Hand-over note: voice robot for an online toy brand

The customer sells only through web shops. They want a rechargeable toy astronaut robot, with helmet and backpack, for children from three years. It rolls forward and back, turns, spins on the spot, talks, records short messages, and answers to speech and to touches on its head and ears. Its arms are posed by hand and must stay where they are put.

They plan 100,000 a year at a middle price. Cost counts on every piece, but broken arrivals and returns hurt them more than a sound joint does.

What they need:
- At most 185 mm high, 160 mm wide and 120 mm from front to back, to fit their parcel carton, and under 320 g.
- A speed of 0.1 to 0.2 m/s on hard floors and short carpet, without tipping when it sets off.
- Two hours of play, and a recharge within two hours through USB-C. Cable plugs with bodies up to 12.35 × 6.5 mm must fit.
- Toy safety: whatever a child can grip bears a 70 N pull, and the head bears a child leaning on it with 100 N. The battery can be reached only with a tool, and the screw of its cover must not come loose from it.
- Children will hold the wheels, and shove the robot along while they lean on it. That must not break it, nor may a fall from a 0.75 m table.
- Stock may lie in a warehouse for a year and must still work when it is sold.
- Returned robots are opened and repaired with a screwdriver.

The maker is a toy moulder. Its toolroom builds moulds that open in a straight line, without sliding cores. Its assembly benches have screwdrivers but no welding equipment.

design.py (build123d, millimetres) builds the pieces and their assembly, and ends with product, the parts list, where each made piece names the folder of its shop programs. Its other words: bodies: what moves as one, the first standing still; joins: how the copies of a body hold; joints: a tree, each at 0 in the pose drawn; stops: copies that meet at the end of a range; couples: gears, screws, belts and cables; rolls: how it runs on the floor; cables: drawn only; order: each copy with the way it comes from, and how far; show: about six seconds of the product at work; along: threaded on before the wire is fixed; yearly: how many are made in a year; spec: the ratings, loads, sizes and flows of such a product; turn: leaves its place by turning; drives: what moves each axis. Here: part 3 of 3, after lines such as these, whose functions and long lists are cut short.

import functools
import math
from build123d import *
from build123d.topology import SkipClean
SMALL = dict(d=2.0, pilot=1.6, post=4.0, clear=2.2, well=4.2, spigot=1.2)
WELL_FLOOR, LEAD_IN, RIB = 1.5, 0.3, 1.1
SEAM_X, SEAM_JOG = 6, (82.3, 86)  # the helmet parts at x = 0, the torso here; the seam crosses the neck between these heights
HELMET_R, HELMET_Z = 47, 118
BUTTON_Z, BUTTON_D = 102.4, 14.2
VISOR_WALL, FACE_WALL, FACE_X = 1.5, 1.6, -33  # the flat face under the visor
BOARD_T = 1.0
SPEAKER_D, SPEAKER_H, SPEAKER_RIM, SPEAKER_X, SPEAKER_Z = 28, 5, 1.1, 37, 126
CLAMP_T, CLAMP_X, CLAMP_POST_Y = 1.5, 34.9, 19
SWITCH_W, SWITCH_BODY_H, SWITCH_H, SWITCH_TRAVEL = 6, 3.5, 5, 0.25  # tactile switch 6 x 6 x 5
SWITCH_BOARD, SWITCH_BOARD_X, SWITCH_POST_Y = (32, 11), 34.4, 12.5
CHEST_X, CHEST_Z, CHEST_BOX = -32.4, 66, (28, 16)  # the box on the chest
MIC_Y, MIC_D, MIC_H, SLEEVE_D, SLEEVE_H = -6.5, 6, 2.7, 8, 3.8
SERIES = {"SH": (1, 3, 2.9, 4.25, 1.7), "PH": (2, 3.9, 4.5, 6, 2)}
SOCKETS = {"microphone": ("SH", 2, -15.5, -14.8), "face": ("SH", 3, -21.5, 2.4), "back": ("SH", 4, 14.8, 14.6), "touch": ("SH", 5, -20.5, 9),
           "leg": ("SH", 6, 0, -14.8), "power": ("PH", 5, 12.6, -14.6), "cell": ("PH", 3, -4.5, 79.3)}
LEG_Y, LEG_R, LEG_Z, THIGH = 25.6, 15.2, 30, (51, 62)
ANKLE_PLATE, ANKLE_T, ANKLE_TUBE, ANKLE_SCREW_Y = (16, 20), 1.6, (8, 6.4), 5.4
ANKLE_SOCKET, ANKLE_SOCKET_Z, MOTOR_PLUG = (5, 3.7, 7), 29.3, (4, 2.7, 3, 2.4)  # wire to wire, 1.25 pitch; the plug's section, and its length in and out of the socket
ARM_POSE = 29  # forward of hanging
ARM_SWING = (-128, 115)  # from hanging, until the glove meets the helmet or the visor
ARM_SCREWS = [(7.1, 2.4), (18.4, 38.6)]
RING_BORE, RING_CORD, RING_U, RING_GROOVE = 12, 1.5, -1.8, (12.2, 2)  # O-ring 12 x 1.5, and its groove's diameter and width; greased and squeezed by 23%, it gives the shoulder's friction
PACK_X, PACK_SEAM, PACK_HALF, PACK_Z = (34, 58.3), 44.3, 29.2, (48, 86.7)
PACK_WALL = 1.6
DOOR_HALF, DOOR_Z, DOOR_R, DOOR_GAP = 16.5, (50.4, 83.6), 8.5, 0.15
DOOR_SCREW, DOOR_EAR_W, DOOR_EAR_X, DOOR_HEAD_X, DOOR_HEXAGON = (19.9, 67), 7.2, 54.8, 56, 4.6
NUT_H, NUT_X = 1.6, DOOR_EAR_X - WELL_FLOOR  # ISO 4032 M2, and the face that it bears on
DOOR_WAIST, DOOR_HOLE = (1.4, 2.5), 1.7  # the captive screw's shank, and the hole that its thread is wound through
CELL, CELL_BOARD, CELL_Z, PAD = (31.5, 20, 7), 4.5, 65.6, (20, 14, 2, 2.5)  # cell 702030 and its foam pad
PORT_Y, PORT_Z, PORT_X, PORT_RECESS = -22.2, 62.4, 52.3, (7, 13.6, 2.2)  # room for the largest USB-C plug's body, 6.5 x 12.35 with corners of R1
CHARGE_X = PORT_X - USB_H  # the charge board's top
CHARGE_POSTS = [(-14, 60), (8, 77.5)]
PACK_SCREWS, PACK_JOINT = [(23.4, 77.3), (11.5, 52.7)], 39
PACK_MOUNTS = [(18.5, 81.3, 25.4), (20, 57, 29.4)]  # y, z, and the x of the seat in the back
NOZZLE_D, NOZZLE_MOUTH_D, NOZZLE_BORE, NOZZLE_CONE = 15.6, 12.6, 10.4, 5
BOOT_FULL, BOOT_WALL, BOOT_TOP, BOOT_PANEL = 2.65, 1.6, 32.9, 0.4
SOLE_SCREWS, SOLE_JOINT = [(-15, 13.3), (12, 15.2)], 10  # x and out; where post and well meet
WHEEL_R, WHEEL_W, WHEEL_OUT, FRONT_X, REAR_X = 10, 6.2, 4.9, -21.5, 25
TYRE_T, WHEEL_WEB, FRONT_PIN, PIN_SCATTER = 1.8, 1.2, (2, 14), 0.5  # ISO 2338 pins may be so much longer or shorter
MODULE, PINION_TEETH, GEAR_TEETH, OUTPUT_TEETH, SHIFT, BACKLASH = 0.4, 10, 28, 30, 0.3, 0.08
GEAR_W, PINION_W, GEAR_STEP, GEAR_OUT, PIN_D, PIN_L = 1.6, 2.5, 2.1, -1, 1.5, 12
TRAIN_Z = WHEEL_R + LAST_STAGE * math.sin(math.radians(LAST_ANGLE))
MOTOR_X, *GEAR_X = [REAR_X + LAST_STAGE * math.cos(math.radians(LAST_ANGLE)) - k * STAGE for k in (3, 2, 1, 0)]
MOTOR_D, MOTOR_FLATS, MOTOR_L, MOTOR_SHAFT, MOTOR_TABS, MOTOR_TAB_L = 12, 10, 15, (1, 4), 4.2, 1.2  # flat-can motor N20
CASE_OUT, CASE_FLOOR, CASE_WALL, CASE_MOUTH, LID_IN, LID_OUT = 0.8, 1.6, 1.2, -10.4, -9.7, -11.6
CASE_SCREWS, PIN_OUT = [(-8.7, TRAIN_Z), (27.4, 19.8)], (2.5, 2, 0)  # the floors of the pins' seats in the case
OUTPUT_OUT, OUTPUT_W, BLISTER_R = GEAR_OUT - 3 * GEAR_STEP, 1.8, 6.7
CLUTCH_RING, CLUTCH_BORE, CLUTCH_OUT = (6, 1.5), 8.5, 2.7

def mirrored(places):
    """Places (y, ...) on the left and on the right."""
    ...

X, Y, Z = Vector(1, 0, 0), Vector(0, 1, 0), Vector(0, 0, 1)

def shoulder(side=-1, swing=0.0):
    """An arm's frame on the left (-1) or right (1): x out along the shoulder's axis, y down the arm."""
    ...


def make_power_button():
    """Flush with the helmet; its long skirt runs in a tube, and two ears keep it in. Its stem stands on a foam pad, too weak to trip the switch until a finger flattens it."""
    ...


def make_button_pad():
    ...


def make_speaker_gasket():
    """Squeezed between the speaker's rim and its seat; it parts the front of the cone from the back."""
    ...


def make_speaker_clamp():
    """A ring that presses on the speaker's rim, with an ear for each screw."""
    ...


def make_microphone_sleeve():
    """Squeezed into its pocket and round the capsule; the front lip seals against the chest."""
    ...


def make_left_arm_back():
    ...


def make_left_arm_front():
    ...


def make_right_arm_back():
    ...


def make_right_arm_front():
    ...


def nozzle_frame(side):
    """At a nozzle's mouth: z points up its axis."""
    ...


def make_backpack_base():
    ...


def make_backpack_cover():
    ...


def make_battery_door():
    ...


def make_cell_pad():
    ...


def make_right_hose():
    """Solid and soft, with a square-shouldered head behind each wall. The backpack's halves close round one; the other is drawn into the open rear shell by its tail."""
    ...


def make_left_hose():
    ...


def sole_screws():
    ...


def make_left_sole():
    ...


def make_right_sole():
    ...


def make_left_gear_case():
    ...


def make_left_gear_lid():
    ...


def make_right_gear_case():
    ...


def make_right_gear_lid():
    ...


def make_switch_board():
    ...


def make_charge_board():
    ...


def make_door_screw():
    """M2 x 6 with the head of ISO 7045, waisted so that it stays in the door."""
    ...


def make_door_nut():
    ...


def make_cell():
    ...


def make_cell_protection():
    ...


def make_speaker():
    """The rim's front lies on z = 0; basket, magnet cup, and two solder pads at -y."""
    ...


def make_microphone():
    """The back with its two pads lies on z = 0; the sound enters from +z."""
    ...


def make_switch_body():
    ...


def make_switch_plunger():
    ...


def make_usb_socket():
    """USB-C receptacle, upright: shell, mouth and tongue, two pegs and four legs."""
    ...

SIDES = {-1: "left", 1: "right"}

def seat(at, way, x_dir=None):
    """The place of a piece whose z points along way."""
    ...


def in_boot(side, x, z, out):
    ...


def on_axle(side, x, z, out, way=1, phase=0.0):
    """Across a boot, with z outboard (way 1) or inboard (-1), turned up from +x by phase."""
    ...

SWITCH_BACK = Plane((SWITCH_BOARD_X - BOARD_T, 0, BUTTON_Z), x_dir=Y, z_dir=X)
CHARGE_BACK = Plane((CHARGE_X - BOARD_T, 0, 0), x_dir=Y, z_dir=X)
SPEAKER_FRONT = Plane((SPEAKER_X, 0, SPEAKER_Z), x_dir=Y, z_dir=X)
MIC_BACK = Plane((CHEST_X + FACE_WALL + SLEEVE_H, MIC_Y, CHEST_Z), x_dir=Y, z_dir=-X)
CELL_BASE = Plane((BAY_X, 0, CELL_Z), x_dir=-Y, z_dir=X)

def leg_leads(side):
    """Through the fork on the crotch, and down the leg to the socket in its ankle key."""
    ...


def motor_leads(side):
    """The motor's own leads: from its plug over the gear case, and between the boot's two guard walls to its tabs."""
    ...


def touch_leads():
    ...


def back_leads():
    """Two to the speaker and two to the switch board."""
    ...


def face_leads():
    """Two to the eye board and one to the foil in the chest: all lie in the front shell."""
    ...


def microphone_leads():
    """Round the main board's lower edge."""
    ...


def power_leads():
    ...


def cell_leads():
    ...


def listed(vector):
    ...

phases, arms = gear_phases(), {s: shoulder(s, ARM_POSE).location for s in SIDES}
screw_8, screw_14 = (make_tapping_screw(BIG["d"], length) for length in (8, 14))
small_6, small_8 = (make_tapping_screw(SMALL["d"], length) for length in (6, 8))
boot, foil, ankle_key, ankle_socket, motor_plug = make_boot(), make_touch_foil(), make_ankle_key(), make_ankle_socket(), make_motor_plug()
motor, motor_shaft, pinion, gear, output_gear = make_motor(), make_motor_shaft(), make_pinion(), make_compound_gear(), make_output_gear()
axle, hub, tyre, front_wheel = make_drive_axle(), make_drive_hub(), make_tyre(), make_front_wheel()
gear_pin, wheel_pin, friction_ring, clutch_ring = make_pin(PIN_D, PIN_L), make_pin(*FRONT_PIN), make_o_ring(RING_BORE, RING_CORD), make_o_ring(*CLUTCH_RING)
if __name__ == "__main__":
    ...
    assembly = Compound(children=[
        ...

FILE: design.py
        seat((CHEST_X + FACE_WALL, MIC_Y, CHEST_Z), X) * make_microphone_sleeve(),  # Microphone sleeve-1
        MIC_BACK.location * make_microphone(),  # Microphone-1
        SPEAKER_FRONT.location * make_speaker(),  # Speaker-1
        SPEAKER_FRONT.location * make_speaker_gasket(),  # Speaker gasket-1
        seat((CLAMP_X, 0, SPEAKER_Z), X, Y) * make_speaker_clamp(),  # Speaker clamp-1
        *[seat((CLAMP_X - CLAMP_T, s * CLAMP_POST_Y, SPEAKER_Z), -X) * small_6 for s in SIDES],  # Speaker screw
        Location() * make_power_button(),  # Power button-1
        SWITCH_BACK.location * make_switch_board(),  # Switch board-1
        SWITCH_BACK.offset(BOARD_T).location * make_switch_body(),  # Switch body-1
        SWITCH_BACK.offset(BOARD_T).location * make_switch_plunger(),  # Switch plunger-1
        SWITCH_BACK.offset(BOARD_T + SWITCH_H).location * make_button_pad(),  # Button pad-1
        *[seat((SWITCH_BOARD_X - BOARD_T, s * SWITCH_POST_Y, BUTTON_Z), -X) * small_6 for s in SIDES],  # Switch board screw

        arms[-1] * make_left_arm_front(),  # Left arm front-1
        arms[-1] * make_left_arm_back(),  # Left arm back-1
        arms[1] * make_right_arm_front(),  # Right arm front-1
        arms[1] * make_right_arm_back(),  # Right arm back-1
        *[arms[s] * seat((u, v, -s * (SMALL["spigot"] + WELL_FLOOR)), Z * -s) * small_8 for s in SIDES for u, v in ARM_SCREWS],  # Arm screw
        *[arms[s] * seat((RING_U, 0, 0), X) * friction_ring for s in SIDES],  # Friction ring

        Location() * make_backpack_base(),  # Backpack base-1
        Location() * make_backpack_cover(),  # Backpack cover-1
        *[seat((PACK_JOINT - WELL_FLOOR, y, z), -X) * small_8 for y, z in mirrored(PACK_SCREWS)],  # Backpack screw
        *[seat((x - WELL_FLOOR, y, z), -X) * screw_8 for y, z, x in mirrored(PACK_MOUNTS)],  # Mounting screw
        CHARGE_BACK.location * make_charge_board(),  # Charge board-1
        *[seat((CHARGE_X, y, z), X) * small_8 for y, z in CHARGE_POSTS],  # Charge board screw
        seat((CHARGE_X, PORT_Y, PORT_Z), X, Y) * make_usb_socket(),  # USB socket-1
        CELL_BASE.location * make_cell(),  # Cell-1
        CELL_BASE.location * make_cell_protection(),  # Cell protection-1
        Location() * make_battery_door(),  # Battery door-1
        seat((PACK_X[1] - PACK_WALL, CELL_BOARD / 2, CELL_Z), -X, Y) * make_cell_pad(),  # Cell pad-1
        seat((DOOR_HEAD_X, *DOOR_SCREW), X) * make_door_screw(),  # Door screw-1
        seat((NUT_X - NUT_H, *DOOR_SCREW), X, Z) * make_door_nut(),  # Door nut-1
        Location() * make_left_hose(),  # Left hose-1
        Location() * make_right_hose(),  # Right hose-1

        *[Pos(0, s * LEG_Y) * ankle_key for s in SIDES],  # Ankle key
        *[Pos(SEAM_X, s * LEG_Y, ANKLE_SOCKET_Z) * ankle_socket for s in SIDES],  # Ankle socket
        *[Pos(SEAM_X, s * LEG_Y, ANKLE_SOCKET_Z) * motor_plug for s in SIDES],  # Motor plug
        *[Pos(0, s * LEG_Y) * boot for s in SIDES],  # Boot
        *[seat((SEAM_X, s * LEG_Y + t * ANKLE_SCREW_Y, LEG_Z - BOOT_WALL), -Z) * small_8 for s in SIDES for t in SIDES],  # Ankle screw
        Pos(0, -LEG_Y) * make_left_sole(),  # Left sole-1
        Pos(0, LEG_Y) * make_right_sole(),  # Right sole-1
        *[seat((x, s * LEG_Y + y, SOLE_JOINT - WELL_FLOOR), -Z) * small_8 for s in SIDES for x, y in sole_screws()],  # Sole screw
        Pos(0, -LEG_Y) * make_left_gear_case(),  # Left gear case-1
        Pos(0, LEG_Y) * make_right_gear_case(),  # Right gear case-1
        Pos(0, -LEG_Y) * make_left_gear_lid(),  # Left gear lid-1
        Pos(0, LEG_Y) * make_right_gear_lid(),  # Right gear lid-1
        *[on_axle(s, x, z, LID_OUT, -1) * small_8 for s in SIDES for x, z in CASE_SCREWS],  # Gear case screw
        *[on_axle(s, MOTOR_X, TRAIN_Z, CASE_OUT, -1) * motor for s in SIDES],  # Motor
        *[on_axle(s, MOTOR_X, TRAIN_Z, CASE_OUT, -1) * motor_shaft for s in SIDES],  # Motor shaft
        *[on_axle(s, MOTOR_X, TRAIN_Z, CASE_OUT - MOTOR_SHAFT[1] + PINION_W) * pinion for s in SIDES],  # Pinion
        *[on_axle(s, x, TRAIN_Z, out, -1) * gear_pin for s in SIDES for x, out in zip(GEAR_X, PIN_OUT)],  # Gear pin
        *[on_axle(s, x, TRAIN_Z, GEAR_OUT - k * GEAR_STEP, 1, phases[k]) * gear for s in SIDES for k, x in enumerate(GEAR_X)],  # Compound gear
        *[on_axle(s, REAR_X, WHEEL_R, OUTPUT_OUT, 1, phases[3]) * output_gear for s in SIDES],  # Output gear
        *[on_axle(s, REAR_X, WHEEL_R, 0) * axle for s in SIDES],  # Drive axle
        *[on_axle(s, REAR_X, WHEEL_R, CLUTCH_OUT) * clutch_ring for s in SIDES],  # Clutch ring
        *[on_axle(s, REAR_X, WHEEL_R, WHEEL_OUT, 1, 45) * hub for s in SIDES],  # Drive hub
        *[on_axle(s, REAR_X, WHEEL_R, WHEEL_OUT) * tyre for s in SIDES],  # Tyre
        *[on_axle(s, FRONT_X, WHEEL_R, WHEEL_OUT, 1, 45) * front_wheel for s in SIDES],  # Front wheel
        *[on_axle(s, FRONT_X, WHEEL_R, WHEEL_OUT - FRONT_PIN[1] / 2) * wheel_pin for s in SIDES],  # Wheel pin
    ])


# ---------------------------------------------------------------- the product

WHITE, GREEN, ORANGE, BLACK, IVORY = "#f4f5f7 plastic", "#a6d62a plastic", "#ff8a1c plastic", "#211e1e plastic", "#ece6d4 plastic"
RATIOS = [GEAR_TEETH / PINION_TEETH] * 3 + [OUTPUT_TEETH / PINION_TEETH]
MOTOR_RPM, MOTOR_RATED, MOTOR_STALL, EFFICIENCY = 10000, 0.00015, 0.0009, 0.65  # N m; four moulded stages
VOLTS_LEFT, AMPS_LEFT = 3.3 / 3.7, 0.32 / 0.5  # what diode and bridge leave the motor of its rated voltage, and the current limit of its stalled current
MOTOR = "brushed DC motor N20, 3.7 V, 10000 rpm, 0.5 A stalled, with D shaft and 100 nF suppressor"
LIPO = "lithium polymer pouch cell 702030, 3.7 V, 350 mAh, 1 C charge, 4 C peak, with protection board and 10k thermistor, three leads"
SWITCH = "tactile switch 6 x 6 x 5, surface mount, 3.5 N"
AMPS = {"SH": 1, "PH": 2}


def made(material, finish, *names, **words):
    return {name: {"folder": name.lower().replace(" ", "_"), "material": material, "finish": finish, **words} for name in names}


def bought(what, *names, **words):
    return {name: {"bought": what, **words} for name in names}


def copies(name, count, side=None):
    """The names of count copies; with a side, of that side's count."""
    first = count if side == 1 else 0
    return [f"{name}-{first + k + 1}" for k in range(count)]


def copy(name, side):
    return copies(name, 1, side)[0]


def handed(name, side):
    return f"{SIDES[side].title()} {name}-1"


def put(what, way=None, travel=0):
    return {"put": what if isinstance(what, list) else [what], **({"from": listed(way), "travel": travel} if travel else {})}


def group(name, *steps):
    return {"group": name, "steps": list(steps)}


def side_bodies(s):
    side = SIDES[s]
    return {f"{side} wheel": [copy(name, s) for name in ("Drive axle", "Output gear", "Clutch ring", "Drive hub", "Tyre")],
            **{f"{side} gear {k + 1}": [name] for k, name in enumerate(copies("Compound gear", 3, s))},
            f"{side} rotor": [copy("Motor shaft", s), copy("Pinion", s)],
            f"{side} front wheel": [copy("Front wheel", s)],
            f"{side} arm": [handed("arm front", s), handed("arm back", s), *copies("Arm screw", 2, s), copy("Friction ring", s)]}


def side_joints(s):
    side, frame = SIDES[s], shoulder(s)
    axles = [("wheel", REAR_X, WHEEL_R, WHEEL_OUT), ("front wheel", FRONT_X, WHEEL_R, WHEEL_OUT), ("rotor", MOTOR_X, TRAIN_Z, 0), *((f"gear {k + 1}", x, TRAIN_Z, GEAR_OUT - k * GEAR_STEP) for k, x in enumerate(GEAR_X))]
    return [*({"name": f"{side} {name}", "type": "hinge", "on": "frame", "moves": f"{side} {name}", "at": listed(in_boot(s, x, z, out)), "axis": listed(-Y)} for name, x, z, out in axles),
            {"name": f"{side} shoulder", "type": "hinge", "on": "frame", "moves": f"{side} arm", "at": listed(frame.origin), "axis": listed(frame.x_dir * s), "range": [end - ARM_POSE for end in ARM_SWING],
             "holds_by": [copy("Friction ring", s), "Rear shell-1"]}]


def side_couples(s):
    train = [f"{SIDES[s]} {name}" for name in ("rotor", "gear 1", "gear 2", "gear 3", "wheel")]
    gears = [copy("Pinion", s), *copies("Compound gear", 3, s), copy("Output gear", s)]
    return [{"follows": train[k], "drive": train[k + 1], "ratio": -RATIOS[k], "between": gears[k:k + 2]} for k in (3, 2, 1, 0)]


def side_joins(s):
    return [[copy("Output gear", s), copy("Drive axle", s), "press"],
            [copy("Clutch ring", s), copy("Drive axle", s), "press"], [copy("Drive hub", s), copy("Clutch ring", s), "press"],  # they turn as one until the clutch slips
            [copy("Tyre", s), copy("Drive hub", s), "press"],  # the tyre is stretched over the hub and its ridge
            [copy("Ankle socket", s), copy("Ankle key", s), "glue"], [copy("Motor plug", s), copy("Ankle socket", s), "press"],
            [handed("hose", s), "Rear shell-1", "snap"]]


def arm_steps(s):
    back = shoulder(s, ARM_POSE).z_dir * -s
    return [group(f"{SIDES[s]} arm", put(handed("arm front", s)), put(handed("arm back", s), back, 10), put(copies("Arm screw", 2, s), back, 20),
                  put(copy("Friction ring", s), -shoulder(s).x_dir, 8)), put(f"@{SIDES[s]} arm", X, 40)]


def ankle_steps(s):
    return [group(f"{SIDES[s]} ankle", put(copy("Ankle key", s)), put(copy("Ankle socket", s), Z, 10)), put(f"@{SIDES[s]} ankle", X, 20)]


def boot_steps(s):
    side, out = SIDES[s], Y * s
    return [put(copy("Boot", s), -Z, 15), put(copies("Ankle screw", 2, s), -Z, 30),
            group(f"{side} motor", put([copy("Motor", s), copy("Motor shaft", s)]), put(copy("Pinion", s), -out, 6)),
            group(f"{side} wheel", put(copy("Drive hub", s)), put(copy("Tyre", s), out, 8)),
            group(f"{side} axle", put(copy("Drive axle", s)), put(copy("Clutch ring", s), out, 8), put(f"@{side} wheel", out, 8)),
            group(f"{side} gearbox", put(handed("gear case", s)), put(copies("Gear pin", 3, s), -out, 14), put(f"@{side} motor", out, 14),
                  *(put(name, -out, 14) for name in copies("Compound gear", 3, s)), put(f"@{side} axle", out, 22), put(copy("Output gear", s), -out, 8),
                  put(handed("gear lid", s), -out, 10), put(copies("Gear case screw", 2, s), -out, 10)),
            group(f"{side} front wheel", put(copy("Front wheel", s)), put(copy("Wheel pin", s), out, 12)),
            group(f"{side} sole", put(handed("sole", s)), put(f"@{side} gearbox", Z, 16), put(f"@{side} front wheel", Z, 14)),
            put(copy("Motor plug", s), -Z, 25), put(f"@{side} sole", -Z, 20), put(copies("Sole screw", 4, s), -Z, 12)]


def each_side(what):
    return [item for s in SIDES for item in what(s)]


MAIN_SOCKETS, MAIN_PLUGS = ([f"{name.title()} {part}-1" for name in SOCKETS if name != "cell"] for part in ("socket", "plug"))
HOSES = [handed("hose", s) for s in SIDES]

product = {
    "name": "Astronaut voice robot",
    "yearly": 100000,
    "pieces": {
        **made("ABS", WHITE, "Front shell", "Rear shell", "Power button", "Left arm front", "Left arm back", "Right arm front", "Right arm back", "Boot", "Ankle key", "Speaker clamp",
               "Left gear case", "Right gear case", "Left gear lid", "Right gear lid"),
        **made("ABS", GREEN, "Backpack base", "Backpack cover", "Battery door", "Left sole", "Right sole"),
        **made("ABS", BLACK, "Eye mask"),
        **made("PC", "#1d1514 plastic", "Visor"),  # smoked: it looks black, and the eyes shine through it
        **made("acetal (POM)", "#efeee6 plastic", "Pinion", "Compound gear", "Output gear"),
        **made("acetal (POM)", BLACK, "Front wheel", "Drive hub"),
        **made("TPE", "black rubber", "Tyre", "Microphone sleeve"),
        **made("TPE", ORANGE, "Left hose", "Right hose"),
        **made("PET", "white plastic", "Diffuser"),  # a milky film that passes light
        **made("foam", "black foam", "Cell pad", "Button pad", "Speaker gasket"),
        **made("copper", "copper", "Touch foil", flexible=True),
        **made("cold-heading steel C10C", "nickel", "Drive axle"),
        **made("FR4", "green", "Main board", "Eye board", "Switch board", "Charge board"),
        **bought("TAPPING 2.3x8", "Body screw", "Mounting screw"),
        **bought("TAPPING 2.3x14", "Visor screw"),
        **bought("TAPPING 2x6", "Speaker screw", "Switch board screw"),
        **bought("TAPPING 2x8", "Main board screw", "Charge board screw", "Arm screw", "Backpack screw", "Ankle screw", "Sole screw", "Gear case screw"),
        **bought("captive pan head screw M2 x 6, cross recess", "Door screw", material="zinc steel", finish="zinc steel", grams=0.2,
                 threads=[{"male": True, "d": 2, "pitch": 0.4, "from": [0, 0, -DOOR_WAIST[1]], "to": [0, 0, -6]}]),
        **bought("ISO4032 M2", "Door nut"),
        **bought("ISO2338 1.5x12", "Gear pin"),
        **bought("ISO2338 2x14", "Wheel pin"),
        **bought("ORING 12x1.5", "Friction ring"),
        **bought("ORING 6x1.5", "Clutch ring"),
        **bought(MOTOR, "Motor", material="zinc steel", finish="zinc steel", grams=5.4),
        **bought(MOTOR, "Motor shaft", material="steel", finish="steel", grams=0.11),
        **bought(LIPO, "Cell", material="foil pouch, lithium polymer", finish="silver foil", grams=8.4),
        **bought(LIPO, "Cell protection", material="circuit board under polyimide tape", finish="yellow tape", grams=0.5),
        **bought("mylar speaker, 28 mm, 8 ohm, 0.5 W", "Speaker", material="zinc steel", finish="zinc steel", grams=5.4),
        **bought("electret microphone 6027, two pads, -42 dB", "Microphone", material="aluminium", finish="aluminium", grams=0.25),
        **bought(SWITCH, "Switch body", material="pa6", finish="black plastic", grams=0.25),
        **bought(SWITCH, "Switch plunger", material="pom", finish="grey plastic", grams=0.03),
        **bought("USB-C receptacle GT-USB-7051, upright, 16 contacts, 3 A", "USB socket", material="stainless steel", finish="steel", grams=0.6),
        **{f"{name.title()} {part}": {"bought": f"JST {series} {part}, {ways} ways, {AMPS[series]} A", "material": "pa6", "finish": IVORY, "grams": round(0.03 * ways * SERIES[series][0], 2)}
           for name, (series, ways, _, _) in SOCKETS.items() for part in ("socket", "plug")},
        **bought("wire-to-wire socket, 1.25 pitch, 2 ways, 1 A", "Ankle socket", material="pa6", finish=IVORY, grams=0.12),
        **bought("wire-to-wire plug, 1.25 pitch, 2 ways, 1 A", "Motor plug", material="pa6", finish=IVORY, grams=0.06),
    },
    "bodies": {"frame": ["Front shell-1"], **side_bodies(-1), **side_bodies(1), "button": ["Power button-1", "Button pad-1", "Switch plunger-1"]},
    "joins": [*each_side(side_joins),
              *([name, "Main board-1", "solder"] for name in MAIN_SOCKETS), ["Cell socket-1", "Charge board-1", "solder"], ["USB socket-1", "Charge board-1", "solder"], ["Switch body-1", "Switch board-1", "solder"],
              *([plug, socket, "press"] for plug, socket in zip([*MAIN_PLUGS, "Cell plug-1"], [*MAIN_SOCKETS, "Cell socket-1"])),  # friction locks, pulled by hand
              *([name, "Rear shell-1", "glue"] for name in copies("Touch foil", 3)), ["Touch foil-4", "Front shell-1", "glue"],
              ["Cell pad-1", "Battery door-1", "glue"], ["Button pad-1", "Switch plunger-1", "glue"], ["Speaker gasket-1", "Speaker-1", "glue"],  # foils and foams are self-adhesive
              ["Cell protection-1", "Cell-1", "glue"],  # the cell's maker tapes the board to the pouch
              ["Microphone sleeve-1", "Front shell-1", "press"], ["Microphone-1", "Microphone sleeve-1", "press"], ["Door nut-1", "Backpack cover-1", "press"]],
    "joints": [*each_side(side_joints),
               # the range is the switch's own stroke; the button first flattens its pad by about 0.6
               {"name": "power button", "type": "slide", "on": "frame", "moves": "button", "at": [SWITCH_BOARD_X + SWITCH_H, 0, BUTTON_Z], "axis": [-1, 0, 0], "range": [0, SWITCH_TRAVEL]}],
    "stops": [{"joint": f"{side} shoulder", "at": end - ARM_POSE, "between": [handed(half, s), other]}
              for s, side in SIDES.items() for end, half, other in zip(ARM_SWING, ("arm back", "arm front"), ("Rear shell-1", "Visor-1"))],
    "couples": each_side(side_couples),
    "drives": [{"joint": f"{side} wheel", "by": [copy("Motor", s), copy("Motor shaft", s)], "rated": round(MOTOR_RATED * math.prod(RATIOS) * EFFICIENCY, 4),
                "peak": round(MOTOR_STALL * AMPS_LEFT * math.prod(RATIOS) * EFFICIENCY, 3), "speed": round(MOTOR_RPM * VOLTS_LEFT * 6 / math.prod(RATIOS))} for s, side in SIDES.items()],
    "rolls": {"along": [-1, 0, 0], "wheels": [[f"{side} {joint}", copy(name, s)] for s, side in SIDES.items() for joint, name in (("wheel", "Tyre"), ("front wheel", "Front wheel"))]},
    # VBUS, 5 V, 0.45 A: USB-C socket -> TP4056 on the charge board -> cell plug, 0.3 A; its yellow lead is the thermistor's.
    #   While the cable is in, a diode feeds the robot and a transistor parts it from the cell, so that the charge ends at 30 mA.
    #   The power plug's yellow, blue and green leads say plugged, charging and full: the controller locks the drives and shows them with the eyes.
    # VSYS, 3.7 V, 0.15 A mean, and 1.1 A at most with both wheels held while it speaks: cell with its protection (1.4 A) -> cell plug (2 A) -> resettable fuse -> power plug (2 A).
    # VSW: VSYS behind a transistor that the power button turns on and the controller holds on. At the next press, after five idle minutes or at 3.4 V
    #   it lets go, which cuts the drives and all else; then the cell loses 15 uA. The robot is shipped with its cell unplugged.
    #   Speaker: PAM8302A, 0.35 W at most -> back plug. Eyes: transistor -> face plug -> eye board.
    # VM, 3.3 V, 0.64 A at most: VSW behind a diode and under a 12 V clamp, so that motors that are pushed along feed neither cell nor logic.
    #   Each motor: one bridge of the DRV8847, limited to 0.32 A -> leg plug (1 A) -> ankle socket -> motor plug. The controller reads both currents, and stops a wheel that is held for 1 s.
    # 3V3, 60 mA: regulator on VSW, for the ESP32-S3 module, which knows the commands and keeps the recordings in its flash; its radio is off.
    #   Microphone: a filtered branch of 3V3 -> microphone plug -> amplifier. Chest foil: face plug. Foils of crown and ears: touch plug. Power button: back plug.
    # There are no brakes or encoders: moves are timed, and ramped over 0.2 s, a third of the acceleration that would lift the front wheels.
    # No harness is fast to both shells, and each foil gets its lead before it is stuck on. Each lead has a dab of hot melt beside its solder joint;
    # those of the rear shell and of the motors are 30 longer, so that they can be plugged in before shell or sole is closed
    "cables": [*cell_leads(), *power_leads(), *each_side(leg_leads), *each_side(motor_leads), *touch_leads(), *back_leads(), *face_leads(), *microphone_leads()],
    "order": [
        put("Front shell-1"), put("Touch foil-4", X, 45),
        group("microphone", put("Microphone sleeve-1"), put("Microphone-1", X, 5)), put("@microphone", X, 45),
        put("Diffuser-1", -X, 10), put("Eye mask-1", -X, 10), put("Visor-1", -X, 45), put("Eye board-1", X, 40), put(copies("Visor screw", 2), X, 50),
        group("main board", put("Main board-1"), put(MAIN_SOCKETS, X, 5)), put("@main board", X, 25), put(copies("Main board screw", 4), X, 30),
        *each_side(ankle_steps), *each_side(arm_steps),
        group("charge board", put("Charge board-1"), put(["USB socket-1", "Cell socket-1"], X, 5)),
        group("cover", put("Backpack cover-1"), put("Door nut-1", -X, 15)),
        group("backpack", put("Backpack base-1"), put("@charge board", X, 10), put(copies("Charge board screw", 2), X, 10), put(HOSES, X, 15),
              put("@cover", X, 18), put(copies("Backpack screw", 4), -X, 14)),
        group("switch board", put("Switch board-1"), put(["Switch body-1", "Switch plunger-1"], X, 5), put("Button pad-1", X, 5)),
        group("speaker", put("Speaker-1"), put("Speaker gasket-1", X, 5)),
        group("back", put("Rear shell-1"), *(put(name, -X, 25) for name in copies("Touch foil", 3)), put("Power button-1", -X, 50), put("@switch board", -X, 45), put(copies("Switch board screw", 2), -X, 45),
              put("@speaker", -X, 45), put("Speaker clamp-1", -X, 45), put(copies("Speaker screw", 2), -X, 45), put("@backpack", X, 30), put(copies("Mounting screw", 4), -X, 40)),
        put(MAIN_PLUGS, X, 20), put("@back", X, 30), put(copies("Body screw", 6), X, 60),
        *each_side(boot_steps),
        put(["Cell-1", "Cell protection-1"], X, 12), put("Cell plug-1", X, 15),
        group("door", put("Battery door-1"), put("Cell pad-1", -X, 5)),
        {**put("@door", X + Y, 12), "turn": {"at": [PACK_X[1] - PACK_WALL, -DOOR_HALF, CELL_Z], "axis": [0, 0, -1], "angle": 15}},
        put("Door screw-1", X, 10)],
    # the arms are posed by hand; only the wheels are driven
    "show": [{"move": {"power button": SWITCH_TRAVEL}, "seconds": 0.3}, {"move": {"power button": 0}, "light": True, "seconds": 0.3},
             {"move": {"left shoulder": 80, "right shoulder": -45}, "seconds": 1}, {"move": {"roll": 240}, "seconds": 1.5},
             {"move": {"left shoulder": -45, "right shoulder": 80}, "seconds": 1}, {"move": {"roll": 0}, "seconds": 1.5}, {"move": {"left shoulder": 0, "right shoulder": 0}, "seconds": 0.6}],
    "spec": {"size": [104, 135, 165], "grams": 280, "volts": 3.7, "run_hours": 2,
             # a child leans on the helmet; a nozzle, a hose and a glove bear the 70 N pull of the toy standards
             "loads": [{"on": "Front shell-1", "newtons": 100, "way": listed(-Z), "at": [-1, 0, HELMET_Z + HELMET_R]},
                       {"on": "Backpack cover-1", "newtons": 70, "way": listed(-nozzle_frame(-1).z_dir), "at": listed(nozzle_frame(-1).from_local_coords((NOZZLE_MOUTH_D / 2, 0, 1)))},
                       {"on": "Left hose-1", "newtons": 70, "way": listed(-Y)},
                       {"on": "Left arm back-1", "newtons": 70, "way": listed(shoulder().x_dir), "at": listed(shoulder(-1, ARM_POSE).from_local_coords(ARM_SCREWS[1]))}]},
}
